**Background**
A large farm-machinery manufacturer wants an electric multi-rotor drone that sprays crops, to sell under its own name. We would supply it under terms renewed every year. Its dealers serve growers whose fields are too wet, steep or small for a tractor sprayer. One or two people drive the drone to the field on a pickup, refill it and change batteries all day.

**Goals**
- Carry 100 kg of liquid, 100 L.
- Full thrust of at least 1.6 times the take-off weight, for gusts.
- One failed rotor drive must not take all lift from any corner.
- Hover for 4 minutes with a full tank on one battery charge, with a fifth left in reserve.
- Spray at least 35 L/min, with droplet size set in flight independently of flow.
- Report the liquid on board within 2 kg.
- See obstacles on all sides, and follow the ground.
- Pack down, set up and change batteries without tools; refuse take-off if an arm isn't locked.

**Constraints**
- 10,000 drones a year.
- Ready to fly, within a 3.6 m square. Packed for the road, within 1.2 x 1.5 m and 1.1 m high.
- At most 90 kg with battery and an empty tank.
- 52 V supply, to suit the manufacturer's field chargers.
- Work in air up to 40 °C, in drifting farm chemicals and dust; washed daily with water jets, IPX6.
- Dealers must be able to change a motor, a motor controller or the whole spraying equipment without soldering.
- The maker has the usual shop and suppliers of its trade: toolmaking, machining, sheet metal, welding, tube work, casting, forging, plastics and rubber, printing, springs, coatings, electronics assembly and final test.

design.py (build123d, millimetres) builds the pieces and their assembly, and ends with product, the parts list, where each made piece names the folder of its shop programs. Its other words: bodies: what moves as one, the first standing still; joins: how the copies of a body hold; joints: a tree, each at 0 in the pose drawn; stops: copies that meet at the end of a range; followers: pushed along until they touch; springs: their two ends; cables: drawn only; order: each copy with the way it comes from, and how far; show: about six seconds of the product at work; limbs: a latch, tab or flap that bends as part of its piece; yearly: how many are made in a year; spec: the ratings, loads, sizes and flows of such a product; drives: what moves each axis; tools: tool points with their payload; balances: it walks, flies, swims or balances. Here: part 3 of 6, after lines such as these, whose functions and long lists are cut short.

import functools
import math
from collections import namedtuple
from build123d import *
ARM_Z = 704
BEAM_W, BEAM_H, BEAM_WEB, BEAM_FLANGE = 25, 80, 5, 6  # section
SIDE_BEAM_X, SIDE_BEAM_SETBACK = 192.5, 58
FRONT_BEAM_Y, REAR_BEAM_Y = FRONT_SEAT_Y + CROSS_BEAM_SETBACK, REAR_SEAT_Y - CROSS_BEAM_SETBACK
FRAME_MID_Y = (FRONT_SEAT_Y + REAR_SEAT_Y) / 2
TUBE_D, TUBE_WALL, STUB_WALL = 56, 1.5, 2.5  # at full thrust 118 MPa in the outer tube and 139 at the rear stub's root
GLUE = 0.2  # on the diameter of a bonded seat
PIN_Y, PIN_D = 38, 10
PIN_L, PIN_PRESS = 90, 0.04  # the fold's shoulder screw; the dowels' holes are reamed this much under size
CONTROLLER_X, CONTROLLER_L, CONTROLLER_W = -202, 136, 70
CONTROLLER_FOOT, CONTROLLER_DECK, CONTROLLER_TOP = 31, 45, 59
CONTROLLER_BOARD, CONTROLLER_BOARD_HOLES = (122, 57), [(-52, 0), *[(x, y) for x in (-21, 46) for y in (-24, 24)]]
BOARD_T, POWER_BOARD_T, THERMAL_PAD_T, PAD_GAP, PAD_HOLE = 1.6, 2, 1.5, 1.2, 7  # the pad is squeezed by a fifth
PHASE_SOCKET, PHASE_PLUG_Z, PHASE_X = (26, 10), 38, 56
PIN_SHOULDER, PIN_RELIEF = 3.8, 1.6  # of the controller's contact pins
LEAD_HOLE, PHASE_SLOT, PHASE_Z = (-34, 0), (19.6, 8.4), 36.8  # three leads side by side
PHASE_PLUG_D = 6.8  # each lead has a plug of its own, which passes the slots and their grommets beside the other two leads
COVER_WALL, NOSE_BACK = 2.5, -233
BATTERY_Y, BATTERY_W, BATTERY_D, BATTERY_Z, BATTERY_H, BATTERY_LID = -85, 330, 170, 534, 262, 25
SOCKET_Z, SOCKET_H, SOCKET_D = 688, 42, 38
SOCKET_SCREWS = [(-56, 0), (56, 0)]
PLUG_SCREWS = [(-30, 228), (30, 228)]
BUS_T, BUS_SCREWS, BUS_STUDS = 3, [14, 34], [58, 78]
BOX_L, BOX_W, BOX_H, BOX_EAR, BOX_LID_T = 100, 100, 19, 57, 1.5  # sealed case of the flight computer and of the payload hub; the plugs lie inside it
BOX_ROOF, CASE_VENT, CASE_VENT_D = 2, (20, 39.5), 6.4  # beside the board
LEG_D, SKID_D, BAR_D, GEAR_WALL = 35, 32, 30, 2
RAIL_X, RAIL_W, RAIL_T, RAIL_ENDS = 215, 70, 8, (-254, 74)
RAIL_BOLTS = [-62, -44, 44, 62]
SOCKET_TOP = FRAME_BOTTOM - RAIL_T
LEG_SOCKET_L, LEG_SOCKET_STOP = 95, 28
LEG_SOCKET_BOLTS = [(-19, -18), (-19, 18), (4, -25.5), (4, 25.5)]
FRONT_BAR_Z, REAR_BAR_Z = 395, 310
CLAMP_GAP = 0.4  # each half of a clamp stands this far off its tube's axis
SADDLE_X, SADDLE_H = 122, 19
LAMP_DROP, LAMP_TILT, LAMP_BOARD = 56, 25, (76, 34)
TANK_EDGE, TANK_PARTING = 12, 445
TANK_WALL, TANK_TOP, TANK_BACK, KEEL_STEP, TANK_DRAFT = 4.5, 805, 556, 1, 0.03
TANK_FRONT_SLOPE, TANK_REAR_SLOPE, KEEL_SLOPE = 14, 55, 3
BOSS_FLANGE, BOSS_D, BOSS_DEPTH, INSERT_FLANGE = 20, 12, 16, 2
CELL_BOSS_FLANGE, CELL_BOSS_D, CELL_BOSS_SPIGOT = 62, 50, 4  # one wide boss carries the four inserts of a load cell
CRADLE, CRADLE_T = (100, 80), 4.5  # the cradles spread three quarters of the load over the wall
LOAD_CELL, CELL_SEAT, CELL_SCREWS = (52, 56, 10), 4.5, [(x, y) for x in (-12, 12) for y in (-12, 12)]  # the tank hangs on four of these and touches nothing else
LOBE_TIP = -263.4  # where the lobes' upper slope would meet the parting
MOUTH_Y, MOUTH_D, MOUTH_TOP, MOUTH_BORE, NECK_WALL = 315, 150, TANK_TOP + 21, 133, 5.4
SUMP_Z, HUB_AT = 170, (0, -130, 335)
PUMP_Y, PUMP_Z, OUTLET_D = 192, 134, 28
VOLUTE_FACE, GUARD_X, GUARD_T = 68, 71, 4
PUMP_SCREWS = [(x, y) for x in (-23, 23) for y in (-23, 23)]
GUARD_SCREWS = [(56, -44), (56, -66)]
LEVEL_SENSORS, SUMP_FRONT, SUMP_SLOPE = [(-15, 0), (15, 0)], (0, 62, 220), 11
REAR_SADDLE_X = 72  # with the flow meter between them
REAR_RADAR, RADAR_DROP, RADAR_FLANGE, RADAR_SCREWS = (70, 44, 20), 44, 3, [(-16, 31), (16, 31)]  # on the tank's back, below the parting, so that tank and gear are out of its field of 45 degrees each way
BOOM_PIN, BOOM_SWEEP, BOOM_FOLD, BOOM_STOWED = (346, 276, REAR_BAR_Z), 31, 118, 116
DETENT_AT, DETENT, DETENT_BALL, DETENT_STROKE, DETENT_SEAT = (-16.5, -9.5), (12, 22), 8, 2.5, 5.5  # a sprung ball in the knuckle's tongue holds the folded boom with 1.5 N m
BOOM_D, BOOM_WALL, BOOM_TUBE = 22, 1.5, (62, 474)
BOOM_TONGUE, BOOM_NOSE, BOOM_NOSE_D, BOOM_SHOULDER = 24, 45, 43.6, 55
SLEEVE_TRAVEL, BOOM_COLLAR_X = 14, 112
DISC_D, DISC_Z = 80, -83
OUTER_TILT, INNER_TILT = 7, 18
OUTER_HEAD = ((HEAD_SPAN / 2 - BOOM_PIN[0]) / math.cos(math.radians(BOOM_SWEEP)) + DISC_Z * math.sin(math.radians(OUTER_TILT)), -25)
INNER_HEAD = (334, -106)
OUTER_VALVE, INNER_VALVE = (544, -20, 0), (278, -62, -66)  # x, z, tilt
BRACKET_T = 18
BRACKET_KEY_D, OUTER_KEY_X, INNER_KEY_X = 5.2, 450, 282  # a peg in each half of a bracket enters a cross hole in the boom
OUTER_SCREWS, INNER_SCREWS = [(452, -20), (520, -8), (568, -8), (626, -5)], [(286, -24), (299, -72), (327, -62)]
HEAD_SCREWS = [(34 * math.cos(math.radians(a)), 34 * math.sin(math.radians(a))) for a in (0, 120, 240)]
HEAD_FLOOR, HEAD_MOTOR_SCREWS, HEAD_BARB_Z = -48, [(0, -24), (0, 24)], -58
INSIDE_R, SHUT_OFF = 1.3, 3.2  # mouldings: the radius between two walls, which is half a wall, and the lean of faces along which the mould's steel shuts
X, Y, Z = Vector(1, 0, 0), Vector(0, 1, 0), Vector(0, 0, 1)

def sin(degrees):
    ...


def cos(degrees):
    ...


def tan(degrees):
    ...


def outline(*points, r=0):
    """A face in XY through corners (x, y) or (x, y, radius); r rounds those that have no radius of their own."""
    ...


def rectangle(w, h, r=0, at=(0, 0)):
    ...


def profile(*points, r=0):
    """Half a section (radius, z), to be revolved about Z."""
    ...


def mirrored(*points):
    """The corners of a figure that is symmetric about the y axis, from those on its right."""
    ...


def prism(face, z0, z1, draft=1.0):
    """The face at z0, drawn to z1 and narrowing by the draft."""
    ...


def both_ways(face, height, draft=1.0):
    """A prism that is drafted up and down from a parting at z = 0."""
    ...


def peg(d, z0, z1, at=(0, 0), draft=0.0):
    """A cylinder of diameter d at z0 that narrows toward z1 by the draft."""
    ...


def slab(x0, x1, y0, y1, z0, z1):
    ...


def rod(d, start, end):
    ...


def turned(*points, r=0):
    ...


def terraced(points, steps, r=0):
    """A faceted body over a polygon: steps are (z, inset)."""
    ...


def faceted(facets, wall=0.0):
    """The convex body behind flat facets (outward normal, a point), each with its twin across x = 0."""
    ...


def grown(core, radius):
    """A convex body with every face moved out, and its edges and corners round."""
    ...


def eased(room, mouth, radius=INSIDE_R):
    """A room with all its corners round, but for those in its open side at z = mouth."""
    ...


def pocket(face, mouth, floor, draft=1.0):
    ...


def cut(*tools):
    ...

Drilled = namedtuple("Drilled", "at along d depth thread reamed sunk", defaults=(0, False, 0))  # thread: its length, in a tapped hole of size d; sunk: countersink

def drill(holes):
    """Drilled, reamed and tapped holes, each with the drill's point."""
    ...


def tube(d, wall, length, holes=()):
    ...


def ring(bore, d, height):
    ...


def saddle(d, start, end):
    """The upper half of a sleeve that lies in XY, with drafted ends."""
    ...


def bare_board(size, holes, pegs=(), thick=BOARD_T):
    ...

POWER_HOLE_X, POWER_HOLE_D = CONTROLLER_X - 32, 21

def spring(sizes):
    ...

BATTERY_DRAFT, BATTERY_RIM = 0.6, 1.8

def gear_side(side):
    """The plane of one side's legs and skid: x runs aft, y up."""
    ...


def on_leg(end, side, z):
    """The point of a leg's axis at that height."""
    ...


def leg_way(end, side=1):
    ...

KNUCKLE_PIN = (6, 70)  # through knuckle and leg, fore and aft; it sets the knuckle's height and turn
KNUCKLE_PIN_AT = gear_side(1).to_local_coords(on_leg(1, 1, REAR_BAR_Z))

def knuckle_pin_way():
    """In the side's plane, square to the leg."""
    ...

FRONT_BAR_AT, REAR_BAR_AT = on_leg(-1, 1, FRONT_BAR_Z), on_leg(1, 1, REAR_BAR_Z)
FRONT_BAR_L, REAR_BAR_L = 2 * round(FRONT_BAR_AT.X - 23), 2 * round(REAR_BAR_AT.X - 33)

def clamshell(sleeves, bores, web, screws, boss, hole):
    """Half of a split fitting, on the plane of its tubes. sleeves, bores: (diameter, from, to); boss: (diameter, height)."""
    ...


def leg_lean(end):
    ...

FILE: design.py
def socket_holes(end):
    flange = Plane(Rot(0, leg_lean(end), 0))
    return [Drilled(flange.from_local_coords((*at, 0)), -flange.z_dir, 6, RAIL_T + 2.5, RAIL_T + 2) for at in LEG_SOCKET_BOLTS] + [
        Drilled((0, 0, -LEG_SOCKET_L), Z, LEG_D + GLUE, LEG_SOCKET_L - LEG_SOCKET_STOP)]


def leg_socket(end, machined=True):
    """z runs up the leg; the flange lies level under the rail."""
    lean = leg_lean(end)
    under = lambda depth: Rot(0, lean, 0) * slab(-99, 99, -99, 99, -200, -depth)
    with BuildPart() as socket:
        add(prism(outline((-32 * cos(lean), -28), (0, -34), (29, -28), (29, 28), (0, 34), (-32 * cos(lean), 28), r=7), 30, -40) - under(RAIL_T))
        add([peg(LEG_D + 9, 20, -LEG_SOCKET_L, draft=0.6), peg(LEG_D + 11.5, 20, -58, draft=0.6)])  # the sleeve steps up toward the flange
        add(Plane.XZ * prism(outline((-15, 30), (-30 * cos(lean) - 3, 30), (-30 * cos(lean) - 2, 0), (-15, -70)), -5, 5, 0) & prism(rectangle(90, 6), 30, -70, 0.6))
        add(under(0), mode=Mode.INTERSECT)
        cut(peg(LEG_D - 0.5, -LEG_SOCKET_L, 20, draft=0.6) & under(5))
        if machined:
            drill(socket_holes(end))
    return socket.part


def make_front_socket():
    return leg_socket(-1)


def make_rear_socket():
    return leg_socket(1)


def socket_place(end, side):
    way = leg_way(end, side)
    return Location(Plane(on_leg(end, side, SOCKET_TOP), x_dir=Z - way * way.Z, z_dir=way))


def socket_bolts(end, side):
    return [socket_place(end, side) * Rot(0, leg_lean(end), 0) * Pos(*at, RAIL_T) for at in LEG_SOCKET_BOLTS]

def rail_holes(side):
    shift = Vector(side * RAIL_X, 0, SOCKET_TOP)
    return ([Drilled(at.position - shift, -Z, 6.6, RAIL_T + 2, sunk=13.5) for end in (-1, 1) for at in socket_bolts(end, side)]
            + [Drilled((side * (SIDE_BEAM_X - RAIL_X), FRAME_MID_Y + along, RAIL_T), -Z, 6, RAIL_T + 4, RAIL_T + 2) for along in RAIL_BOLTS])


def payload_rail(side):
    """Ties one side's legs together; four screws, driven from above through the side beam, part it from the airframe."""
    with BuildPart() as rail:
        add(slab(-RAIL_W / 2, RAIL_W / 2, *RAIL_ENDS, 0, RAIL_T))
        drill(rail_holes(side))
    return rail.part


def make_left_rail():
    return payload_rail(1)


def make_right_rail():
    return payload_rail(-1)


LAMP_SCREWS, LAMP_DEPTH, LAMP_BOARD_HOLES = [(0, -22.5), (0, 22.5)], 20, [(-33, 0), (33, 0)]
LAMP_BOARD_Z, LAMP_SIZE, LED_PITCH, LAMP_LEAD = -12, (88, 48), (12, 16), (15, -12)
LAMP_WALL, LAMP_GLAND_HOLE = 2.5, 6  # the lead is sealed into the back wall, between two fins


def make_lamp_strap():
    return clamshell([(BAR_D + 6, (-15, 0), (15, 0))], [(BAR_D, (-20, 0), (20, 0))], rectangle(22, 56, 8), LAMP_SCREWS, (9, 4.4), 3.9)


def make_lamp_housing():
    """z looks forward; its own half of the clamp lies behind the crossbar."""
    with BuildPart() as lamp:
        add(clamshell([(BAR_D + 6, (-15, 0), (15, 0))], [(BAR_D, (-20, 0), (20, 0))], outline(*mirrored((32, -35), (32, -20, 3), (11, -20), (11, 28, 8))), LAMP_SCREWS, (8, 13), 2.95).mirror(Plane.XY))
        with Locations((0, -LAMP_DROP)):
            add(prism(rectangle(*LAMP_SIZE, 7), -CLAMP_GAP, -LAMP_DEPTH, 4))
            with GridLocations(10, 0, 7, 1):
                add(prism(rectangle(2, 34), 1 - LAMP_DEPTH, -LAMP_DEPTH - 6, 2))
            cut(pocket(rectangle(LAMP_SIZE[0] - 6, LAMP_SIZE[1] - 6, 4), 0, LAMP_WALL - LAMP_DEPTH, 4))
            for at in LAMP_BOARD_HOLES:
                add(peg(6.6, 1 - LAMP_DEPTH, LAMP_BOARD_Z, at, 1))
                cut(peg(2.3, LAMP_BOARD_Z, -LAMP_DEPTH - 1, at))
            cut(peg(LAMP_GLAND_HOLE, 4 - LAMP_DEPTH, -LAMP_DEPTH - 1, LAMP_LEAD))
    return lamp.part


def make_lamp_board():
    return bare_board(LAMP_BOARD, LAMP_BOARD_HOLES)


def make_lamp_lens():
    with BuildPart() as lens:
        add(prism(rectangle(LAMP_SIZE[0] - 1, LAMP_SIZE[1] - 1, 6.5), 0, 2, 5))
        add(prism(rectangle(LAMP_SIZE[0] - 6.3, LAMP_SIZE[1] - 6.3, 4), 0, -2, 4) - prism(rectangle(LAMP_SIZE[0] - 10, LAMP_SIZE[1] - 10, 2), -2, 0, 4))
        with GridLocations(*LED_PITCH, 5, 2):
            add(peg(9, 0, -2, draft=35))
    return lens.part


# ======== Tank, 100 L: two front lobes under the battery, a tall rear part and a sump
def bar_seat(at, slope, end):
    """A crossbar's clamp, with z toward the tank."""
    return Plane((0, at.Y, at.Z), x_dir=X, z_dir=(0, -end * cos(slope), sin(slope)))


FRONT_SEAT, REAR_SEAT = bar_seat(FRONT_BAR_AT, TANK_FRONT_SLOPE, -1), bar_seat(REAR_BAR_AT, TANK_REAR_SLOPE, 1)
TANK_CLAMPS = [Location(FRONT_SEAT) * Pos(-SADDLE_X, 0), Location(FRONT_SEAT) * Pos(SADDLE_X, 0), Location(REAR_SEAT) * Pos(-REAR_SADDLE_X, 0), Location(REAR_SEAT) * Pos(REAR_SADDLE_X, 0)]
SUMP_FACE = Plane(SUMP_FRONT, x_dir=X, z_dir=(0, -cos(SUMP_SLOPE), -sin(SUMP_SLOPE)))
CELL_TOP = SADDLE_H + LOAD_CELL[2]
WALL_OFF = {-1: CELL_TOP + INSERT_FLANGE, 1: CELL_TOP + CRADLE_T}  # from the front and the rear crossbar's axis
HUB = Location(HUB_AT, (180, 0, 90))
RADAR_SEAT = Plane((0, TANK_BACK - KEEL_STEP, TANK_PARTING), x_dir=-X, z_dir=(0, 1, -TANK_DRAFT)).location * Pos(0, -RADAR_DROP)
# Each boss's place, with z out of the tank's wall
CELL_BOSSES = [clamp * Pos(0, 0, WALL_OFF[end]) * Rot(180, 0, 0) for clamp, end in zip(TANK_CLAMPS, (-1, -1, 1, 1))]
GUARD_BOSSES = [Location((side * x, PUMP_Y + y, SUMP_Z), (180, 0, 0)) for side in (1, -1) for x, y in GUARD_SCREWS]
TANK_BOSSES = [HUB * Pos(x, 0) for x in (-BOX_EAR, BOX_EAR)] + GUARD_BOSSES + [RADAR_SEAT * Pos(*at) for at in RADAR_SCREWS]
LEVEL_SENSOR_D = 12
TANK_HOLES = ([Drilled(at.position, -Plane(at).z_dir, d, TANK_WALL + 3) for d, bosses in ((CELL_BOSS_D, CELL_BOSSES), (BOSS_D, TANK_BOSSES)) for at in bosses]
              + [Drilled(SUMP_FACE.from_local_coords((*at, 0)), -SUMP_FACE.z_dir, LEVEL_SENSOR_D, TANK_WALL + 3) for at in LEVEL_SENSORS]
              + [Drilled((0, PUMP_Y, SUMP_Z), Z, OUTLET_D, TANK_WALL + 3), Drilled((0, MOUTH_Y, TANK_TOP), -Z, MOUTH_BORE, TANK_WALL + 3)])


def belt(normal, x, y, up=TANK_DRAFT, down=TANK_DRAFT):
    """Two facets that meet at the parting, through (x, y)."""
    way = Vector(*normal).normalized()
    return [((way.X, way.Y, up), (x, y, TANK_PARTING)), ((way.X, way.Y, -down), (x, y, TANK_PARTING))]


@functools.cache
def tank_cores():
    """Convex bodies, each one edge radius smaller than the tank."""
    wall = lambda seat, end: (tuple(-seat.z_dir), tuple(seat.from_local_coords((0, 0, WALL_OFF[end]))))
    ridge = FRONT_BAR_AT.Y + WALL_OFF[-1] / cos(TANK_FRONT_SLOPE) - (TANK_PARTING - FRONT_BAR_Z) * tan(TANK_FRONT_SLOPE)
    lobes = faceted([wall(FRONT_SEAT, -1), belt((0, -1), 0, ridge)[0], ((0, -69, 46), (0, LOBE_TIP, TANK_PARTING)), ((0, 0, 1), (0, 0, 520)), *belt((1, 0), 268, 0, 0.65), ((27, 0, 70), (165, 0, 520)), ((0, -1, 6), (0, -130, 520)),
                     ((81, 0, -34), (266, 0, 377)), ((20, 0, -92), (140, 0, 276)), ((0, 0, -1), (0, 0, 276)), ((0, -55, -127), (0, -110, 285)), *belt((76, -68), 200, LOBE_TIP, 0.75, 0.16),
                     ((69, -56, -80), (262, -170, 377)), *belt((153, 53), 268, 92, 0.3), ((146, 67, -78), (268, 92, 377)), ((5, 5, -7), (175, 150, 290)), ((0, 1, -1.6), (0, 140, 276)), *belt((195, 120), 208, 245), *belt((0, 1), 0, 275)], TANK_EDGE)
    for normal, point in [*belt((-5, -3), 58, -212, 0.1, 0.06), ((-5, 0, -3), (66, 0, 340)), ((-1, 0, 0), (20, 0, 0))]:  # the flanks of the channel between the lobes
        lobes = lobes.split(Plane(Vector(point) - Vector(normal).normalized() * TANK_EDGE, z_dir=normal), Keep.BOTTOM)
    bridge = faceted([*belt((0, -1), 0, -222, 0.35, 0.08), ((0, -69, 46), (0, LOBE_TIP - 1, TANK_PARTING)), ((0, -1, 6), (0, -130, 521)), ((0, 0, 1), (0, 0, 521)), ((0, 0, -1), HUB_AT), *belt((1, 0), 120, 0), *belt((0, 1), 0, 200)], TANK_EDGE)
    rear = lambda less: [*belt((0, 1), 0, TANK_BACK - less, 0.02), *belt((195, 114), 217 - less, 245, 0.02), *belt((1, 0), 224 - less, 0, 0.02), ((146, 67, -95), (268 - less, 92, 385))]
    tower = faceted([wall(REAR_SEAT, 1), *rear(0), *belt((58, -50), 178, 151), *belt((0, -1), 0, 118), ((0, 0, 1), (0, 0, TANK_TOP)), ((0, 1, 1), (0, TANK_BACK - 24, TANK_TOP)),
                     ((0, 0, -1), (0, 0, 290))], TANK_EDGE)
    keel = faceted([*rear(KEEL_STEP), ((0, sin(KEEL_SLOPE), -cos(KEEL_SLOPE)), tuple(REAR_SEAT.from_local_coords((0, CRADLE[1] / 2 + 3, WALL_OFF[1])))), ((0, -1, 0), (0, 200, 0)), ((0, 0, 1), (0, 0, 640))], TANK_EDGE)
    flank = lambda x: [((1, 0, 0.3), (x, 0, 500)), ((1, -1, 0.6), (x + 6, 30, 500)), ((1, -0.45, 1), (x - 67, 111, 652))]
    shoulder = faceted([((0, -1, 0.45), (0, -22, 514)), ((0, -1, 0.03), (0, 6, 540)), ((0, 0, 1), (0, 0, 652)), *flank(226), *belt((153, 53), 258, 92, 0.06, 0.4),
                        ((0, 1, 0), (0, 228, 0)), ((0, 0, -1), (0, 0, 420))], TANK_EDGE)
    sump = faceted([(tuple(SUMP_FACE.z_dir), SUMP_FRONT), ((0, -1, -2), (0, 70, SUMP_Z + 6)), ((0, 0, -1), (0, 0, SUMP_Z)), ((86, 0, -55), (73, 0, SUMP_Z)), ((1, -1, -0.8), (100, 75, 233)),
                    ((0, 1, -0.03), (0, 222, SUMP_Z)), ((1, 0, -0.05), (140, 0, 280)), ((0, 0, 1), (0, 0, 365))], TANK_EDGE)
    funnel = faceted([((0, -1, -1), (0, 54, 264)), ((86, 0, -75), (132, 0, 264)), ((1, -1, -1.6), (122, 72, 264)), ((0, 1, -0.03), (0, 221, SUMP_Z)), ((1, 1, -1.5), (140, 200, 276)),
                      ((146, 67, -95), (265, 92, 385)), ((1, 0, 0), (180, 0, 0)), ((0, 0, 1), (0, 0, 360)), ((0, 0, -1), (0, 0, 225))], TANK_EDGE)
    gusset = lambda y, z: faceted([((0, -1, 1), (0, y, z)), *flank(225), ((0, 1, 0), (0, y + 80, 0)), ((0, 0, -1), (0, 0, z - 60))], TANK_EDGE)
    return [lobes, lobes.mirror(Plane.YZ), bridge, tower, keel, shoulder, sump, funnel, gusset(-8, 521), gusset(111, 652)]


@functools.cache
def tank_body(wall=0.0):
    """The outside, or with a wall the room within."""
    first, *others = [grown(core, TANK_EDGE - wall) for core in tank_cores()]
    return first.fuse(*others)


def ridge_blends(room):
    """Behind a sharp crease the melt keeps its thickness: these bars take the crest off each ridge inside."""
    sides, bars = {}, []
    for face in room.faces():
        for edge in face.edges():
            sides.setdefault(edge, []).append(face)
    for edge, faces in sides.items():
        if len(faces) == 2 and edge.length > 0.3:
            count = 1 if edge.geom_type == GeomType.LINE else math.ceil(edge.length / 5)
            for k in range(count):
                start, middle, end = (edge.position_at((k + t) / count) for t in (0, 0.5, 1))
                first, second = (face.normal_at(middle) for face in faces)
                half, along = first.get_angle(second) / 2, (end - start).normalized()
                if half > 27:
                    crest, out = TANK_WALL * (1 / cos(half) - 1), first + second
                    reach, wide = (end - start).length / 2 + 0.1, crest / tan(half) + 0.2
                    bars.append(Plane((start + end + middle * 2) / 4, x_dir=along, z_dir=out - along * along.dot(out)) * slab(-reach, reach, -wide, wide, -1, crest))
    return bars


def make_tank():
    room = tank_body(TANK_WALL)
    with BuildPart() as tank:
        add(tank_body())
        cut(room.fuse(*ridge_blends(room)))
        drill(TANK_HOLES)
    return tank.part


def make_tank_cradle():
    """Lies between a rear load cell and the tank, from one fold of the wall to the next; z = 0 is the cell's side."""
    with BuildPart() as cradle:
        add(prism(rectangle(*CRADLE, 10), 0, CRADLE_T, 2))
        cut(*[peg(4.9, 0, CRADLE_T, at) for at in CELL_SCREWS], peg(CELL_BOSS_FLANGE + 0.8, CRADLE_T, CRADLE_T - INSERT_FLANGE))
    return cradle.part


MOUTH_PITCH, MOUTH_RELIEF, NECK_FLANGE = 3, 5, 4  # the thread is chased on the lathe
CAP_GAP, BREATHER_D = 2.4, 13  # the cap's skirt stops on the flange with the 3 mm O-ring squeezed by a fifth
CAP_H = MOUTH_TOP - TANK_TOP - NECK_FLANGE + CAP_GAP


def make_filler_neck(machined=True):
    """Welded onto the tank; z = 0 is its rim."""
    r, foot = MOUTH_D / 2, TANK_TOP - MOUTH_TOP
    shoulder = foot + NECK_FLANGE
    spigot = [(r - 2, shoulder), (r - 2, shoulder + MOUTH_RELIEF), (r, shoulder + MOUTH_RELIEF), (r, -2), (r - 2, 0)] if machined else [(r + 0.5, shoulder), (r + 0.25, 0)]
    with BuildPart() as neck:
        revolve(profile((r - NECK_WALL - 0.25, foot), (r + 7, foot), (r + 6.95, shoulder), *spigot, (r - NECK_WALL, 0)), Axis.Z)
    return neck.part


def make_tank_cap(machined=True):
    """Screw cap with a breather; z = 0 is the underside of its crown."""
    r = MOUTH_D / 2
    bore = [(r + 0.05, 0), (r + 0.05, -MOUTH_RELIEF), (r, -MOUTH_RELIEF), (r, -CAP_H)] if machined else [(r - 1.95, 0), (r - 1.7, -CAP_H)]
    with BuildPart() as cap:
        revolve(profile((0, 0), *bore, (r + 2.8, -CAP_H), (r + 2.5, 3, 2), (0, 3)), Axis.Z)
        with PolarLocations(r + 3.6, 12):  # grips
            add(prism(rectangle(4, 4), -CAP_H, 0))
        cut(peg(BREATHER_D, -1, 4))
    return cap.part


SCREEN_TOP = 1.6


def make_fill_screen():
    """Stands on the tank's wall inside the neck; its collar centres the cap's O-ring."""
    r, collar, foot = MOUTH_BORE / 2 - 0.7, MOUTH_D / 2 - NECK_WALL - 0.3, TANK_TOP - MOUTH_TOP
    with BuildPart() as screen:
        revolve(profile((0, -80), (r - 10, -80), (r, foot), (collar - 0.4, foot), (collar, SCREEN_TOP), (collar - 1.6, SCREEN_TOP), (collar - 2, foot + 1.8), (r - 1.4, foot + 1.8), (r - 11.6, -78.2), (0, -78.2)), Axis.Z)
        with PolarLocations(32, 30):  # slots
            cut(slab(-12, 12, -1, 1, -81, -78))
    return screen.part


# ======== Pumps: canned impellers, 20 L/min each; z runs outward from the aircraft's middle
INLET_GLAND = (20.6, 24)  # the O-ring lies shut in between the tee's shoulder and the volute's
TEE_RIBS, TEE_RIB_R = 20, 18.8  # from here outward both of its sockets are ribbed


def tee_bore(way):
    return Plane.YZ * turned(*[(r, way * x) for r, x in ((0, 0), (11.1, 0), (11.3, INLET_GLAND[0]), (13, INLET_GLAND[0]), (13.12, 32), (13.9, 34), (0, 34))])


def make_outlet_tee():
    """Welded into the sump; z is up, from the pumps' axis."""
    top = SUMP_Z - PUMP_Z
    with BuildPart() as tee:
        add([Plane.YZ * peg(31.6, 0, way * 34, draft=0.6) for way in (1, -1)])
        add(turned((0, 0), (13.4, 0), (13.4, top - 3.6), (19, top - 3), (19, top), (OUTLET_D / 2 - 0.05, top), (OUTLET_D / 2 - 0.05, top + TANK_WALL), (0, top + TANK_WALL)))
        add([Rot(turn, 0, 0) * Plane.YZ.location * prism(rectangle(4.4, 2.6, at=(TEE_RIB_R - 2.2, 0)), way * TEE_RIBS, way * 33, 1) for way in (1, -1) for turn in range(0, 360, 30)])
        add(peg(5, -14, -TEE_RIB_R, draft=1))  # pad for the gate
        cut(*[tee_bore(way) for way in (1, -1)], peg(22.4, top + TANK_WALL, 0, draft=0.6))
    return tee.part


BARB_D, BARB_BORE, BARB_L, FEED_HOSE_D = 13, 9.4, 19, 17  # for hose of 12 x 17, which 1.9 bar pushes off with 25 N


def hose_barb():
    """Two barbs ahead of a plain seat for the clamp; z = 0 is the hose's stop."""
    r = BARB_D / 2
    return turned((0, 0), (r, 0), (r, 10), (r + 0.7, 10), (r, 14), (r + 0.7, 14), (r - 0.4, BARB_L), (0, BARB_L))


VOLUTE_OUTLET_Z, INLET_RING_Z, SPIDER_Z = 55, sum(INLET_GLAND) / 2, 36
CAN_END, SPINDLE_D = 115, 6
SPIDER_HUB_D, SPINDLE_STUB, STUB_PLAY = 5.8, (3, 4), 0.05  # the spindle is held at both ends: by the can, and by a stub in the hub of the inlet's bar
# The can's O-ring 48 x 2.5 lies on a spigot, against the pilot that centres the can, and enters the volute over a lead-in of 19 degrees (ISO 3601-2)
CHAMBER_D, CAN_LEAD, CAN_SPIGOT = 52, (0.7, 2), (48, 5.5)  # the lead-in's flare and length; the spigot's diameter and length
PLATE_Z, PLATE_T = 59, 2.5  # the impeller's back plate
# The impeller is drawn toward the inlet with some 50 N. Its carbon ring runs on the spindle's collar (0.03 N m), and keeps the vanes 0.5 off the volute's floor
THRUST_D, THRUST_Z, THRUST_T, THRUST_PLAY, SPINDLE_COLLAR = 12, PLATE_Z - 1.5, 3, 0.2, 2
SPINDLE_Z = THRUST_Z - THRUST_PLAY - SPINDLE_COLLAR
OUTLET_STOP = 31
OUTLET_BARB = Plane.ZX.location * Pos(VOLUTE_OUTLET_Z, 0, OUTLET_STOP)


def outlet_bore():
    return OUTLET_BARB * peg(BARB_BORE, BARB_L, -8, draft=0.5)


def make_pump_volute():
    with BuildPart() as volute:
        revolve(profile((9, SPIDER_Z), (9.2, 18), (10.6, 18), (11, 19), (11.05, INLET_GLAND[1]), (12.7, INLET_GLAND[1]), (12.9, 44), (28.6, 44, 2), (29, VOLUTE_FACE),
                        (CHAMBER_D / 2 + CAN_LEAD[0], VOLUTE_FACE, 0.3), (CHAMBER_D / 2, VOLUTE_FACE - CAN_LEAD[1], 1), (25.7, 46.5, 1), (9.5, 46.5, 1)), Axis.Z)
        add(prism(rectangle(58, 58, 6), VOLUTE_FACE, VOLUTE_FACE - 3) - peg(55, 60, 70))
        add([peg(8, VOLUTE_FACE, 51, at, 1) for at in PUMP_SCREWS])
        with PolarLocations(29.4, 4, 45):
            add(prism(rectangle(4, 6.4), VOLUTE_FACE, 51))
        add([prism(rectangle(20, 2.2), SPIDER_Z, 45), peg(SPIDER_HUB_D, SPIDER_Z, SPINDLE_Z, draft=0.5)])  # a bar across the inlet bears the spindle's collar
        cut(peg(SPINDLE_STUB[0], SPINDLE_Z, SPINDLE_Z - SPINDLE_STUB[1] - 0.5))
        add([OUTLET_BARB * peg(16, -4, 0, draft=1), OUTLET_BARB * hose_barb()])
        cut(outlet_bore(), *[peg(2.95, VOLUTE_FACE, 50, at, 0.6) for at in PUMP_SCREWS])
    return volute.part


def make_pump_can():
    """The wall between the wet impeller and the dry stator."""
    seat, pilot, step, end = CAN_SPIGOT[0] / 2, CHAMBER_D / 2 - 0.1, VOLUTE_FACE - CAN_LEAD[1], VOLUTE_FACE - CAN_SPIGOT[1]
    with BuildPart() as can:
        add(prism(rectangle(58, 58, 6), VOLUTE_FACE, GUARD_X, 0) - peg(CAN_SPIGOT[0], 60, 80))
        revolve(profile((0, CAN_END - 8), (14.85, CAN_END - 8, 1), (15.3, VOLUTE_FACE), (seat - 2.3, VOLUTE_FACE, INSIDE_R), (seat - 2.2, end), (seat - 0.5, end), (seat, end + 0.8), (seat, step, 0.6), (pilot, step),
                        (pilot, VOLUTE_FACE, 0.5), (pilot + 1.5, VOLUTE_FACE), (pilot + 1.5, GUARD_X), (17.1, GUARD_X, 1), (16.7, CAN_END - 6, 2), (6, CAN_END - 6, 1), (5.85, CAN_END + 2), (0, CAN_END + 2)), Axis.Z)
        cut(peg(SPINDLE_D - 0.06, CAN_END - 9, CAN_END), *[peg(3.8, 60, 80, at) for at in PUMP_SCREWS])
    return can.part


HUB_END = CAN_END - 8.4
HUB_MIDDLE = round((PLATE_Z + HUB_END) / 2)
IMPELLER_HOLES = [Drilled((0, 0, HUB_END), -Z, SPINDLE_D + 0.1, HUB_END - PLATE_Z + 3, reamed=True)]


def make_impeller(machined=True):
    """Turns about -z, so that its vanes sweep back."""
    with BuildPart() as impeller:
        add([peg(46, PLATE_Z, PLATE_Z + PLATE_T), peg(14.45, PLATE_Z + 1.5, HUB_END, draft=0.6), peg(16, PLATE_Z + 1.5, PLATE_Z + 4.5, draft=3)])
        with PolarLocations(0, 6):
            add(Pos(14.5, 0) * Rot(0, 0, 30) * prism(rectangle(16, 2.2), PLATE_Z + 0.5, 47.2))
        cut(peg(5.6, HUB_END, HUB_MIDDLE, draft=0.6), peg(5.58, PLATE_Z, HUB_MIDDLE, draft=0.6), peg(THRUST_D + 0.15, PLATE_Z, THRUST_Z + THRUST_T))
        with PolarLocations(10.5, 6, 12):  # balance holes
            cut(peg(3, PLATE_Z, PLATE_Z + PLATE_T))
        if machined:
            drill(IMPELLER_HOLES)
    return impeller.part


# The motor: with 0.55 T across the can, 0.24 N m takes 13 A/mm2 and costs 19 W, which the liquid in the can and the downwash on the cover carry off at some 25 K
PUMP_STATOR, PUMP_MAGNET, PUMP_STATOR_Z = (34.2, 51.2, 26), (14.15, 28, 24), 79  # bore, diameter and length
COVER_TOP, GLAND_HOLE, GLAND_ELBOW = 142, 12, (20, 6)  # the elbow's reach, and its height over the cover
COVER_SEAL, GUARD_SEAL, GUARD_GROOVE = (52, 2), (40, 2), (2.7, 1.5)  # an O-ring in each face of the guard shuts the stator's room


def make_pump_cover():
    foot = GUARD_X + GUARD_T
    with BuildPart() as cover:
        revolve(profile((26, foot), (28.6, foot), (28.1, 126, 4), (19, 128, INSIDE_R), (18, COVER_TOP, 3), (0, COVER_TOP), (0, COVER_TOP - COVER_WALL), (15.7, COVER_TOP - COVER_WALL, INSIDE_R),
                        (16.7, 125.7, 3), (25.45, 123.7, INSIDE_R)), Axis.Z)
        add([Rot(0, 0, turn + fan) * prism(rectangle(9, 3, at=(31.5, 0)), foot, 122, 0.6) for turn in range(0, 360, 90) for fan in (-20, 0, 20)])  # cooling ribs
        fillet(cover.edges(Select.NEW).filter_by(lambda edge: edge.length > 40), INSIDE_R)
        add(prism(rectangle(58, 58, 6), foot, foot + 4) - peg(53, 60, 90))
        cut(*[peg(3.8, 60, 90, at) for at in PUMP_SCREWS], peg(GLAND_HOLE, COVER_TOP - 4, COVER_TOP))
    return cover.part


def guard_holes():
    return [rod(4.5, (-y, 20, x), (-y, 40, x)) for x, y in GUARD_SCREWS]


def make_right_guard():
    """Hangs a pump under the sump and shields it from the ground; x points forward, y up."""
    top = SUMP_Z - PUMP_Z - INSERT_FLANGE
    with BuildPart() as guard:
        add(prism(outline((-34, top, 3), (-38, -30, 8), (-10, -48, 10), (26, -42, 10), (76, top - 8, 4), (76, top)), GUARD_X + GUARD_T, GUARD_X))
        add(prism(rectangle(42, 3.6, at=(55, top - 1.8)), GUARD_X + 1, 50, 0.6))
        add(prism(rectangle(2.4, 12, at=(55, top - 7)), GUARD_X + 1, 60))
        with Locations(Location((49, -9.5), 53.7)):  # a ladder of ribs along the leading edge
            with GridLocations(0, 7, 1, 2):
                add(prism(rectangle(42, 2, at=(15, 4.6)), GUARD_X + GUARD_T, GUARD_X + GUARD_T + 5, 2))
            with GridLocations(13, 0, 4, 1):
                add(prism(rectangle(1.8, 7, at=(15, 4.6)), GUARD_X + GUARD_T, GUARD_X + GUARD_T + 4.5, 2))
        for (bore, cord), z in ((GUARD_SEAL, GUARD_X), (COVER_SEAL, GUARD_X + GUARD_T - GUARD_GROOVE[1])):
            cut(Pos(0, 0, z) * ring(bore + cord - GUARD_GROOVE[0], bore + cord + GUARD_GROOVE[0], GUARD_GROOVE[1]))
        cut(peg(36.6, GUARD_X + GUARD_T + 1, GUARD_X - 1, draft=1), *[peg(3.8, 60, 90, at) for at in PUMP_SCREWS], *guard_holes())
    return guard.part


def make_left_guard():
    return mirror(make_right_guard(), Plane.YZ)


def boom_place(side):
    return Location((side * BOOM_PIN[0], *BOOM_PIN[1:]), (0, 0, 90 - side * (90 - BOOM_SWEEP)))


def in_boom(side, point):
    return Plane(boom_place(side)).to_local_coords(Vector(side * point.X, point.Y, point.Z))


def knuckle_holes(side):
    leg, up, bar = in_boom(side, REAR_BAR_AT), in_boom(side, REAR_BAR_AT + leg_way(1)), in_boom(side, REAR_BAR_AT - X)
    aft = in_boom(side, gear_side(1).from_local_coords(KNUCKLE_PIN_AT + knuckle_pin_way()))
    return [Drilled(leg + (up - leg) * 46, leg - up, LEG_D + GLUE, 92), Drilled(leg + (bar - leg) * 70, leg - bar, BAR_D + GLUE, 70 - REAR_BAR_AT.X + REAR_BAR_L / 2),
            Drilled((DETENT_AT[0], side * DETENT_AT[1], BOOM_TONGUE / 2), -Z, DETENT[0], BOOM_TONGUE + 6, BOOM_TONGUE + 3.5),
            Drilled((0, 0, BOOM_TONGUE / 2), -Z, 8.05, BOOM_TONGUE + 3, reamed=True), Drilled(leg + (aft - leg) * 39, leg - aft, KNUCKLE_PIN[0] - PIN_PRESS, 80, reamed=True)]


def boom_knuckle(side, machined=True):
    """Forged ball on the rear leg, with the crossbar's socket and the tongue that the boom turns on."""
    leg, bar, ball = in_boom(1, REAR_BAR_AT), in_boom(1, REAR_BAR_AT - X), 38 if machined else 38.1  # the forging loses its skin in pickling
    with BuildPart() as knuckle:
        add(Plane(leg, z_dir=bar - leg) * turned((0, -34), (ball, -34, 31), (ball, 22, 26), (19.5, 42, 10), (18.5, 65, 3), (0, 67)))
        add(both_ways(outline((-52, -13.5, 10), (BOOM_NOSE, -13.5, 3), (BOOM_NOSE, 18.6, 3), (-10, 18.6, 20), (-52, 40)), BOOM_TONGUE, 3))
        add([peg(DETENT[0] + 7.5, 0, way * BOOM_TONGUE / 2, DETENT_AT, 3) for way in (1, -1)])
        if side < 0:
            mirror(about=Plane.XZ, mode=Mode.REPLACE)
        if machined:
            drill(knuckle_holes(side))
    return knuckle.part


def make_left_knuckle():
    return boom_knuckle(1)


def make_right_knuckle():
    return boom_knuckle(-1)


BOOM_ROOT_HOLES = [Drilled((0, 0, 22), -Z, 8 - PIN_PRESS, 46, reamed=True), Drilled(Vector(*DETENT_AT, 22).rotate(Axis.Z, BOOM_STOWED), -Z, DETENT_SEAT, 46)]
BOOM_BARREL_D, BOOM_ROOT_END, BOOM_STOP = 29, BOOM_COLLAR_X + 8, 26


def boom_slots():
    """The room for the knuckle's tongue."""
    return [Plane.XZ * prism(rectangle(100, BOOM_TONGUE + 1.2, at=(BOOM_NOSE - 48, 0)), -25, 13.6, 0.6), Plane.XZ * prism(rectangle(100, BOOM_TONGUE + 1.4, at=(BOOM_STOP - 49.4, 0)), -25, 25, 0.6)]


def boom_cheeks():
    """The fork before its slot is cut: a cylinder, trimmed round the pin."""
    r = BOOM_NOSE_D / 2
    plan = outline((-15, -15, 14), (2, -15), (32, -r - 0.5), (70, -r - 0.5), (70, r + 0.5), (32, r + 0.5), (2, 15), (-15, 15, 14))
    return Plane.YZ * turned((0, -20), (r, -20), (r, BOOM_SHOULDER), (0, BOOM_SHOULDER)) & prism(plan, -r, r, 0)


def make_boom_root(machined=True):
    """Die-cast fork; the wall on its front side stops the boom, open and folded."""
    r = BOOM_NOSE_D / 2
    with BuildPart() as root:
        add(boom_cheeks())
        add(Plane.XZ * both_ways(rectangle(100, 41.4, at=(BOOM_SHOULDER - 50, 0)), 60, 0.6), mode=Mode.INTERSECT)
        add(Plane.YZ * peg(BOOM_BARREL_D, BOOM_SHOULDER - 2, BOOM_ROOT_END, draft=0.55))
        cut(*boom_slots(), Plane.XZ * prism(rectangle(17, 17, 2, (BOOM_NOSE - 1, 0)), r + 1, 16.8, 2))
        cut(Plane.YZ * peg(BOOM_D + 1.3, BOOM_ROOT_END, BOOM_TUBE[0], draft=0.55), Plane.YZ * peg(18, BOOM_TUBE[0] + 1, BOOM_SHOULDER - 3, draft=1))
        if machined:
            drill(BOOM_ROOT_HOLES)
    return root.part


SLEEVE_FLANGE = 3


def make_lock_sleeve():
    """A spring holds it over the tip of the knuckle's tongue; pulled outward, it lets the boom fold."""
    step, flange = BOOM_COLLAR_X - SLEEVE_TRAVEL, BOOM_SHOULDER + SLEEVE_FLANGE
    with BuildPart() as sleeve:
        revolve(profile((22.3, 33), (25, 33), (24.6, flange - 1.5), (23.6, flange - 0.4), (20.9, flange + 0.2), (20.3, BOOM_ROOT_END), (19, BOOM_ROOT_END), (18.7, step), (17.35, step), (16.95, flange),
                        (BOOM_BARREL_D / 2 + 0.2, flange), (BOOM_BARREL_D / 2 + 0.2, BOOM_SHOULDER), (22.05, BOOM_SHOULDER)), Axis.Z)
        with PolarLocations(0, 8):  # grips
            add(Plane.XZ * prism(outline((20, flange - 2), (24.6, flange - 2), (24.2, 84), (20, BOOM_ROOT_END - 4)), -3, 3, 0) & prism(rectangle(70, 3), flange - 2, BOOM_ROOT_END, 0.6))
    return sleeve.part


def make_sleeve_collar():
    with BuildPart() as collar:
        revolve(profile((14.05, BOOM_COLLAR_X), (18.4, BOOM_COLLAR_X), (18.3, BOOM_ROOT_END), (13.95, BOOM_ROOT_END)), Axis.Z)
    return collar.part


SLEEVE_SPRING = dict(wire=2, outer=33.6, active_coils=7, free_length=80, fitted_length=BOOM_COLLAR_X - BOOM_SHOULDER - SLEEVE_FLANGE)


def make_sleeve_spring():
    return spring(SLEEVE_SPRING)


BOOM_TUBE_HOLES = [Drilled((BOOM_D / 2, 0, x - BOOM_TUBE[0]), -X, BRACKET_KEY_D, BOOM_D + 2) for x in (INNER_KEY_X, OUTER_KEY_X)]


def make_boom_tube():
    return tube(BOOM_D, BOOM_WALL, BOOM_TUBE[1] - BOOM_TUBE[0], BOOM_TUBE_HOLES)


HEAD_SPIGOT_D, HEAD_SPIGOT, VALVE_D = 26, (10, 24), 20
HEAD_LUG, VALVE_LUG = (34, 20, 13, 16), (28, 16, 2.9, 5.4)  # length, width, underside and top: they lie on the bracket's wall from inside


def head_point(head, tilt, up, across=0):
    return head[0] - up * sin(tilt) + across * cos(tilt), head[1] + up * cos(tilt) + across * sin(tilt)


def bracket_block(plan):
    return terraced(plan, [(CLAMP_GAP, 0), (12, (12 - CLAMP_GAP) * tan(SHUT_OFF)), (BRACKET_T, 4.5)])


def bracket_half(plan, facet, screws, tube_span, key, ribs, head, tilt, valve, lead, cap):
    """Half of a hollow bracket, x along the boom and y up. Its walls and ribs grip the boom, and a peg keys it there; a valve and a head hang in it by their lugs, and two posts keep the head from turning."""
    body = bracket_block(plan)
    with BuildPart() as half:
        add([body, terraced(facet, [(BRACKET_T - 0.2, 0), (BRACKET_T + 1, 2.5)])])
        cut(eased(terraced(plan, [(CLAMP_GAP, 2.4), (10.9, 2.9), (BRACKET_T - 2.3, 6)]), CLAMP_GAP))
        add([prism(rectangle(2.2, 36, at=(x, 0)), BRACKET_T - 1, CLAMP_GAP, 0.8) & body for x in ribs])
        for at in screws:
            add(peg(11.6 if cap else 7.6, BRACKET_T - 1, CLAMP_GAP, at, 0.6))
            cut(*([peg(7.8, BRACKET_T, 4, at, 1), peg(3.8, 0, 5, at)] if cap else [peg(2.95, 0, BRACKET_T - 2.5, at, 0.6)]))
        add([peg(4.4, BRACKET_T - 1, HEAD_LUG[1] / 2 + 0.1, head_point(head, tilt, HEAD_LUG[2] + 2, way * (HEAD_LUG[0] / 2 - 2.4)), 1) & body for way in (1, -1)])
        valve_way = (-sin(valve[2]), cos(valve[2]))
        cut(saddle(5.6, *lead), saddle(BOOM_D, (tube_span[0], 0), (tube_span[1], 0)), saddle(HEAD_SPIGOT_D, head_point(head, tilt, 0), head_point(head, tilt, HEAD_SPIGOT[0] + 6)),
            saddle(VALVE_D, (valve[0] - 5 * valve_way[0], valve[1] - 5 * valve_way[1]), (valve[0] + 8 * valve_way[0], valve[1] + 8 * valve_way[1])))
        add(peg(BRACKET_KEY_D, BRACKET_T - 1, BOOM_D / 2 - 3, (key, 0), 0.6))
        if not cap:
            mirror(about=Plane.XY, mode=Mode.REPLACE)
    return half.part


def outer_plan():
    foot = lambda across: head_point(OUTER_HEAD, OUTER_TILT, HEAD_SPIGOT[0] + 0.2, across)
    return [(433, -30), (476, -30), (490, OUTER_VALVE[1]), (612, OUTER_VALVE[1]), foot(-22), foot(22), (672, 6), (570, 31), (507, 31), (476, 16), (433, 16)]


def outer_bracket(cap):
    return bracket_half(outer_plan(), [(526, -13), (562, -13), (566, 2), (556, 25), (532, 25), (522, 2)], OUTER_SCREWS, (425, 472), OUTER_KEY_X, [468], OUTER_HEAD, OUTER_TILT, OUTER_VALVE, [(490, -29), (506, -13)], cap)


def inner_plan():
    foot = lambda across: head_point(INNER_HEAD, INNER_TILT, HEAD_SPIGOT[0] + 0.2, across)
    edge = lambda along: (INNER_VALVE[0] + along * cos(INNER_VALVE[2]), INNER_VALVE[1] + along * sin(INNER_VALVE[2]))
    return [(253, 17), (253, -17), edge(-40), edge(28), foot(-24), foot(25), (338, -54), (310, -17), (310, 17)]

def inner_bracket(cap):
    return bracket_half(inner_plan(), [(297, -33), (315, -84), (333, -78), (303, -30)], INNER_SCREWS, (245, 318), INNER_KEY_X, [], INNER_HEAD, INNER_TILT, INNER_VALVE, [(250, -21), (268, -21)], cap)


def make_outer_bracket_cap():
    return outer_bracket(True)


def make_outer_bracket_body():
    return outer_bracket(False)


def make_inner_bracket_cap():
    return inner_bracket(True)


def make_inner_bracket_body():
    return inner_bracket(False)


# ======== Atomizers; z = 0 is the housing's rim
HEAD_NECK_END, SEAL, HEAD_BARB_END = -74, (8, 14, 4), -46


def head_barb():
    return Plane.YZ * peg(11, -18.5, HEAD_BARB_END, (0, HEAD_BARB_Z), 0.8)


def make_head_housing():
    """The barb feeds the ring-shaped chamber in the neck, which spills onto the disc."""
    under = HEAD_FLOOR - 2.5
    with BuildPart() as housing:
        revolve(profile((29.5, 0), (33, 0), (32.9, -8), (31.9, -8), (31.3, under, 2), (20.2, under, INSIDE_R), (19.8, HEAD_NECK_END), (17.8, HEAD_NECK_END), (17.4, under, INSIDE_R), (9.4, under, INSIDE_R), (9.1, HEAD_NECK_END + 2),
                        (SEAL[1] / 2, HEAD_NECK_END + 2), (SEAL[1] / 2, HEAD_NECK_END + 2 + SEAL[2]), (6, HEAD_NECK_END + 2 + SEAL[2]), (5.7, HEAD_FLOOR), (28.8, HEAD_FLOOR, INSIDE_R)), Axis.Z)
        add([peg(8, 0, -13, at, 1) for at in HEAD_SCREWS])
        with GridLocations(0, 65, 1, 2):  # ribs
            add(prism(rectangle(5, 4.4), 0, HEAD_FLOOR, 0.8))
        add(head_barb())
        cut(Plane.YZ * peg(7, HEAD_BARB_END, -15, (0, HEAD_BARB_Z), 0.6), *[peg(2.95, 1, -14, at, 0.6) for at in HEAD_SCREWS], *[peg(3.4, HEAD_FLOOR, under, at) for at in HEAD_MOTOR_SCREWS])
    return housing.part


def make_head_cap():
    r = HEAD_SPIGOT_D / 2
    with BuildPart() as cap:
        revolve(profile((26.8, -2.5), (29.3, -2.5), (29.3, 0), (33, 0), (33, 3), (28, 3), (22, HEAD_SPIGOT[0]), (r + 0.05, HEAD_SPIGOT[0]), (r - 0.1, HEAD_SPIGOT[1]), (4, HEAD_SPIGOT[1]),
                        (4, HEAD_SPIGOT[1] - 2.2), (r - 2.5, HEAD_SPIGOT[1] - 2.2, INSIDE_R), (r - 2.3, HEAD_SPIGOT[0] - 2.4), (21, HEAD_SPIGOT[0] - 2.4, INSIDE_R), (26.8, 0.8, INSIDE_R)), Axis.Z)
        add([peg(8.6, 0, 3, at) for at in HEAD_SCREWS])
        add(prism(rectangle(*HEAD_LUG[:2], 1), *HEAD_LUG[2:], 1) - peg(HEAD_SPIGOT_D - 2, 0, HEAD_SPIGOT[1]))
        cut(*[peg(3.8, 0, 4, at) for at in HEAD_SCREWS])
    return cap.part


DISC_HUB, DISC_FLAT = 6.5, 2


def make_spray_disc():
    """Ribs sling the liquid against a ring of teeth; its hole has a flat for the shaft's."""
    with BuildPart() as disc:
        add([peg(DISC_D, 0, 2.4), peg(13, 0, DISC_HUB, draft=2)])
        with PolarLocations(DISC_D / 2 - 2.6, 40):
            add(prism(rectangle(4.4, 3.2), 2, 9, 2))
        with PolarLocations(22, 12):
            add(prism(rectangle(20, 1.4), 2, 5, 2))
        cut(peg(5.1, 0, DISC_HUB) - slab(DISC_FLAT + 0.05, 4, -4, 4, -1, 8))
    return disc.part


# ======== Bought parts
CAP_HEADS = {3: (5.5, 2.5), 4: (7, 3), 5: (8.5, 4), 6: (10, 5)}
BUTTON_HEADS = {4: (7.6, 2.2, 2.5), 5: (9.5, 2.75, 3)}
PAN_HEADS = {2.9: (5.5, 2.4), 3.5: (6.6, 2.9), 4.2: (8, 3.5)}


def hexagon(flats, z0, z1):
    return prism(outline(*[(flats / 2 / cos(30) * cos(a), flats / 2 / cos(30) * sin(a)) for a in range(0, 360, 60)]), z0, z1, 0)


def headed(head, shank, recess):
    with BuildPart() as screw:
        revolve(profile(*shank, *head), Axis.Z)
        cut(*recess)
    return screw.part


def plain_shank(d, length):
    return [(0, -length), (0.4 * d, -length), (d / 2, 0.1 * d - length), (d / 2, 0)]


def cap_screw(d, length):
    head, key = CAP_HEADS[d]
    return headed([(head / 2, 0), (head / 2, 0.9 * d), (head / 2 - 0.1 * d, d), (0, d)], plain_shank(d, length), [hexagon(key, 0.45 * d, d)])


def button_screw(d, length):
    head, high, key = BUTTON_HEADS[d]
    return headed([(head / 2, 0), (head / 2, 0.15 * high), (0.42 * head, 0.55 * high), (0.24 * head, high), (0, high)], plain_shank(d, length), [hexagon(key, 0.4 * high, high)])


def countersunk_screw(d, length):
    return headed([(1.12 * d, 0), (0, 0)], [*plain_shank(d, length)[:3], (d / 2, -0.62 * d)], [hexagon(4, -2.5, 0)])


def tapping_screw(d, length):
    head, high = PAN_HEADS[d]
    return headed([(head / 2, 0), (head / 2, 0.58 * high), (0.33 * head, high), (0, high)], [(0, -length), (0.1 * d, -length), (d / 2, 0.8 * d - length), (d / 2, 0)],
                  [slab(-0.5 * d, 0.5 * d, -0.4, 0.4, 0.4 * high, high), slab(-0.4, 0.4, -0.5 * d, 0.5 * d, 0.4 * high, high)])


def shoulder_screw(length):
    """ISO 7379, shoulder 10, thread M8 x 13."""
    return headed([(8, 0), (8, 6.4), (7.4, 7), (0, 7)], [*plain_shank(8, length + 13)[:3], (4, -length), (PIN_D / 2 - 0.02, -length), (PIN_D / 2 - 0.02, 0)], [hexagon(5, 3, 7)])


def lock_nut(d, flats, high, cap):
    with BuildPart() as nut:
        add([hexagon(flats, 0, high), peg(flats - 0.8, high, cap, draft=20)])
        cut(peg(d, 0, cap))
    return nut.part


def set_screw(d, length):
    return headed([(d / 2, 0), (0, 0)], plain_shank(d, length)[:3], [hexagon(d / 2, -0.45 * d, 0)])


def make_wing_nut():
    with BuildPart() as nut:
        add(peg(10, 0, 6.5, draft=8.7))
        with PolarLocations(0, 2):
            add(Plane.XZ * prism(outline((3, 1.3), (9.7, 6.5), (12.5, 11.5), (8.5, 13), (3, 6.5)), -1, 1, 0))
        cut(peg(5, 0, 13))
    return nut.part


def dowel(d, length):
    with BuildPart() as pin:
        add(peg(d, 0, length))
        chamfer(pin.edges().filter_by(GeomType.CIRCLE), 0.5)
    return pin.part


def circlip(bore, d, thickness):
    with BuildPart() as clip:
        add(ring(bore, d, thickness))
        cut(slab(0, d, -2, 2, 0, thickness))
    return clip.part


def o_ring(bore, cord):
    with BuildPart() as seal:
        Torus((bore + cord) / 2, cord / 2)
    return seal.part


def spacer(length):
    """Hexagon spacer M4, with a stud below and a thread above."""
    with BuildPart() as post:
        add([hexagon(7, 0, length), peg(4, 0, -6)])
        cut(peg(4, length, length - 12))
    return post.part


def unit(bodies, hollows=()):
    """The outside of a bought unit."""
    with BuildPart() as part:
        add(bodies)
        if hollows:
            cut(*hollows)
    return part.part


def make_hinge_bush():
    return unit([peg(18, 0, 1), peg(12.04, 0, -9)], [peg(PIN_D + 0.04, 1, -9)])


def make_lead_grommet():
    long, wide = PHASE_SLOT
    return unit([prism(rectangle(long + 0.1, wide + 0.1, 2), 0, 3.4, 0)], [prism(rectangle(long - 1.2, PHASE_PLUG_D + 0.2, 2.8), 0, 3.4, 0)])


def barbed(d, wall):
    """A stem that snaps through a wall."""
    return turned((0, 0), (d / 2, 0), (d / 2, -wall - 0.2), (d / 2 + 0.6, -wall - 0.2), (d / 2 - 0.5, -wall - 4), (0, -wall - 4))


INSERT_THREAD = (INSERT_FLANGE, -12)


def insert_body():
    """A hexagon against turning, and a collar against pulling out."""
    foot = INSERT_THREAD[1] - 1.5
    return hexagon(7, foot, INSERT_FLANGE).fuse(peg(9, foot, foot + 2))


def make_tank_insert():
    """Its face takes the screw's squeeze, so that no polyethylene lies in the clamp."""
    return unit([insert_body()], [peg(4, *INSERT_THREAD)])


def make_tank_boss():
    """Its flange is welded to the tank's outside, and its closed end keeps the liquid off the insert; z = 0 is the wall."""
    return unit([peg(BOSS_FLANGE, 0, INSERT_FLANGE), peg(BOSS_D - 0.1, 0, -BOSS_DEPTH)], [insert_body()])


def make_cell_boss():
    """Spin-welded like the single bosses; the welder stops it with its inserts square to the crossbar."""
    return unit([peg(CELL_BOSS_FLANGE, 0, INSERT_FLANGE), peg(CELL_BOSS_D - 0.1, 0, -CELL_BOSS_SPIGOT), *[peg(BOSS_D, 0, -BOSS_DEPTH, at) for at in CELL_SCREWS]], [Pos(*at) * insert_body() for at in CELL_SCREWS])


def make_level_sensor():
    return unit([prism(rectangle(15, 17, 3), 0, 6, 5), barbed(LEVEL_SENSOR_D, TANK_WALL)])


def make_pump_gland():
    """It seals the cover's hole and grips the lead, which leaves it upward."""
    reach, high = GLAND_ELBOW
    return unit([turned((0, 0), (9, 0), (9, 2.5), (6.5, 3), (6, high + 5, 3), (0, high + 5)), barbed(GLAND_HOLE, COVER_WALL), rod(8.4, (0, 0, high), (0, reach, high))])


def make_lamp_gland():
    """It seals the housing's hole and grips the lead."""
    return unit([peg(7.6, 0, 4, draft=10), barbed(LAMP_GLAND_HOLE, LAMP_WALL)], [peg(LEADS[1, 1]["lamp"][1], 4, -10)])


def make_case_vent():
    """Its membrane lets air through and keeps water out, so that the barometer reads the air outside and the gasket isn't pumped."""
    return unit([peg(12, 0, 3.6, draft=10), barbed(CASE_VENT_D, BOX_ROOF)], [peg(3.4, 1.2, -10), slab(-7, 7, -1.5, 1.5, 1.2, 2.4)])


def make_breather():
    """Lets in 40 L of air a minute; its umbrella shuts against spray."""
    return unit([peg(22, 0, 3, draft=20), barbed(BREATHER_D, 3)], [peg(10, 0.8, -10), slab(-12, 12, -4, 4, 0.8, 2.2)])


SOCKET_SLOT, SOCKET_EAR = (72, 18, 26, 24), 6  # width, from y, to y, depth
SOCKET_THREADS = [((side * x, SOCKET_D / 2, 0), Z) for side in (1, -1) for x in BUS_SCREWS]


def make_battery_socket():
    width, y0, y1, depth = SOCKET_SLOT
    return unit([slab(-46, 46, 0, SOCKET_D, 0, SOCKET_H), slab(-64, 64, 0, SOCKET_EAR, ARM_Z - SOCKET_Z - 8, ARM_Z - SOCKET_Z + 8)],
                [slab(-width / 2, width / 2, y0, y1, SOCKET_H - depth, SOCKET_H), *[rod(5, at, Vector(at) + way * 11) for at, way in SOCKET_THREADS],
                 *[rod(5.5, (x, 0, ARM_Z - SOCKET_Z), (x, SOCKET_EAR, ARM_Z - SOCKET_Z)) for x, _ in SOCKET_SCREWS]])


SOCKET_AT = Vector(0, FRONT_BEAM_Y + BEAM_W / 2, SOCKET_Z)
PLUG_FACE = Plane((0, BATTERY_Y - BATTERY_D / 2 + (BATTERY_H - PLUG_SCREWS[0][1]) * tan(BATTERY_DRAFT), BATTERY_Z + PLUG_SCREWS[0][1]), x_dir=-X, z_dir=(0, cos(BATTERY_DRAFT), sin(BATTERY_DRAFT)))
PLUG_THREADS = [(PLUG_FACE.from_local_coords((x, 0, 0)) - SOCKET_AT, -PLUG_FACE.z_dir) for x, _ in PLUG_SCREWS]


def make_battery_plug():
    """Drawn as it sits in the socket."""
    width, y0, y1, depth = SOCKET_SLOT
    return unit([slab(-44, 44, 12, 60, SOCKET_H, SOCKET_H + 60), slab(0.1 - width / 2, width / 2 - 0.1, y0, y1, SOCKET_H - depth + 2, SOCKET_H)],
                [Pos(-SOCKET_AT) * PLUG_FACE.location * slab(-60, 60, -60, 60, 0, 30), *[rod(5, at, at + way * 12) for at, way in PLUG_THREADS]])


CELL_STACK = (147, 150, 190)


LINK_D, LINK_Z = 17, PLUG_SCREWS[0][1] + BATTERY_Z  # the battery's leads of 120 mm2 run straight between terminal posts
STACK_X, STACK_Z = 79, BATTERY_Z + COVER_WALL
STACK_POSTS, MANAGER_POSTS = [(-49, 60), (49, 60)], [(STACK_X + 49, -10), (13, -22)]
POST, POST_TOP, BOOT_H, BOOT_WALL = 20, LINK_Z + 10, 28, 1.5  # each post is potted up to its boot


def post(at, foot):
    """A terminal, from that height up past the leads."""
    return prism(rectangle(POST, POST, at=at), 0, POST_TOP - foot, 0)


def make_terminal_boot():
    """Covers a post and grips its lead, which leaves along x; z = 0 is the post's top."""
    out, axis = POST + 2 * BOOT_WALL, LINK_Z - POST_TOP
    return unit([prism(rectangle(out, out, 2), -BOOT_H, BOOT_WALL, 0), rod(LINK_D + 2 * BOOT_WALL, (0, 0, axis), (out / 2 + 6, 0, axis))],
                [prism(rectangle(POST - 0.1, POST - 0.1), -BOOT_H, 0, 0), rod(LINK_D, (0, 0, axis), (out, 0, axis))])


def make_cell_stack():
    w, d, h = CELL_STACK
    return unit([slab(-w / 2, w / 2, 3 - d / 2, d / 2 - 3, 0, h), *[slab(k * w / 7 - w / 2 + 1, (k + 1) * w / 7 - w / 2 - 1, -d / 2, d / 2, 3, h - 3) for k in range(7)],
                 *[post(at, STACK_Z) for at in STACK_POSTS]])


CAPACITOR_X, CAPACITOR_L = POWER_HOLE_X + 46, 64  # inside each arm's tube


def make_bus_capacitor():
    """Its studs join the arm's supply to both controllers' leads."""
    return unit([peg(TUBE_D - 2 * TUBE_WALL - 0.2, 0, CAPACITOR_L)], [peg(44, CAPACITOR_L, CAPACITOR_L - 2)])


TERMINAL_Z = CONTROLLER_DECK - PAD_GAP - POWER_BOARD_T
SUPPLY_PINS, SIGNAL_PINS, ARM_SOCKET_Z = [(-4.6, 0), (4.6, 0)], [(0, -7), (0, 7), (3.2, 7)], (21, TERMINAL_Z - PIN_SHOULDER)  # CAN and PWM


def make_arm_socket():
    """Fills the tube's hole and seals in the tray's; the controller's pins plug into it as its case is put on."""
    foot, top = ARM_SOCKET_Z
    r = POWER_HOLE_D / 2
    return unit([turned((0, foot), (r - 0.8, foot), (r + 0.02, foot + 2), (r + 0.02, TUBE_D / 2), (r + 0.38, TUBE_D / 2), (r + 0.38, top - 1), (r - 0.6, top), (0, top))],
                [*[peg(d, z, top - 12, at) for at in SUPPLY_PINS for d, z in ((5, top), (6.6, foot))], *[peg(1, top, top - 7, at) for at in SIGNAL_PINS]])


PHASE_PLUG_X, PHASE_PLUG_PITCH, BULLET = (CONTROLLER_BOARD[0] / 2 + 0.5, CONTROLLER_L / 2 + 6, CONTROLLER_L / 2 + 24), 8.4, (5.5, 10)
PHASE_PLUGS = [Plane.YZ.location * Pos(n * PHASE_PLUG_PITCH, PHASE_PLUG_Z, PHASE_PLUG_X[1]) for n in (-1, 0, 1)]


def make_phase_socket():
    """Sits on the board's three phase pins, and seals the notch in tray and case."""
    start, face, _ = PHASE_PLUG_X
    return unit([Plane.YZ * prism(rectangle(PHASE_SOCKET[0] + 0.4, PHASE_SOCKET[1] + 0.3, 0.5, (0, PHASE_PLUG_Z)), start, face, 0)], [at * peg(BULLET[0] - 0.1, 0, -BULLET[1] - 0.5) for at in PHASE_PLUGS])


def make_phase_plug():
    """Moulded onto one of a motor's leads, with a ribbed boot; z = 0 is the socket's face."""
    _, face, end = PHASE_PLUG_X
    return unit([turned((0, -BULLET[1]), (BULLET[0] / 2 - 0.6, -BULLET[1]), (BULLET[0] / 2, 1 - BULLET[1]), (BULLET[0] / 2, 0), (0, 0)), peg(PHASE_PLUG_D - 0.8, 0, end - face),
                 *[peg(PHASE_PLUG_D, z0, z1) for z0, z1 in ((0, 5), (7.5, 10), (12.5, 15))]])
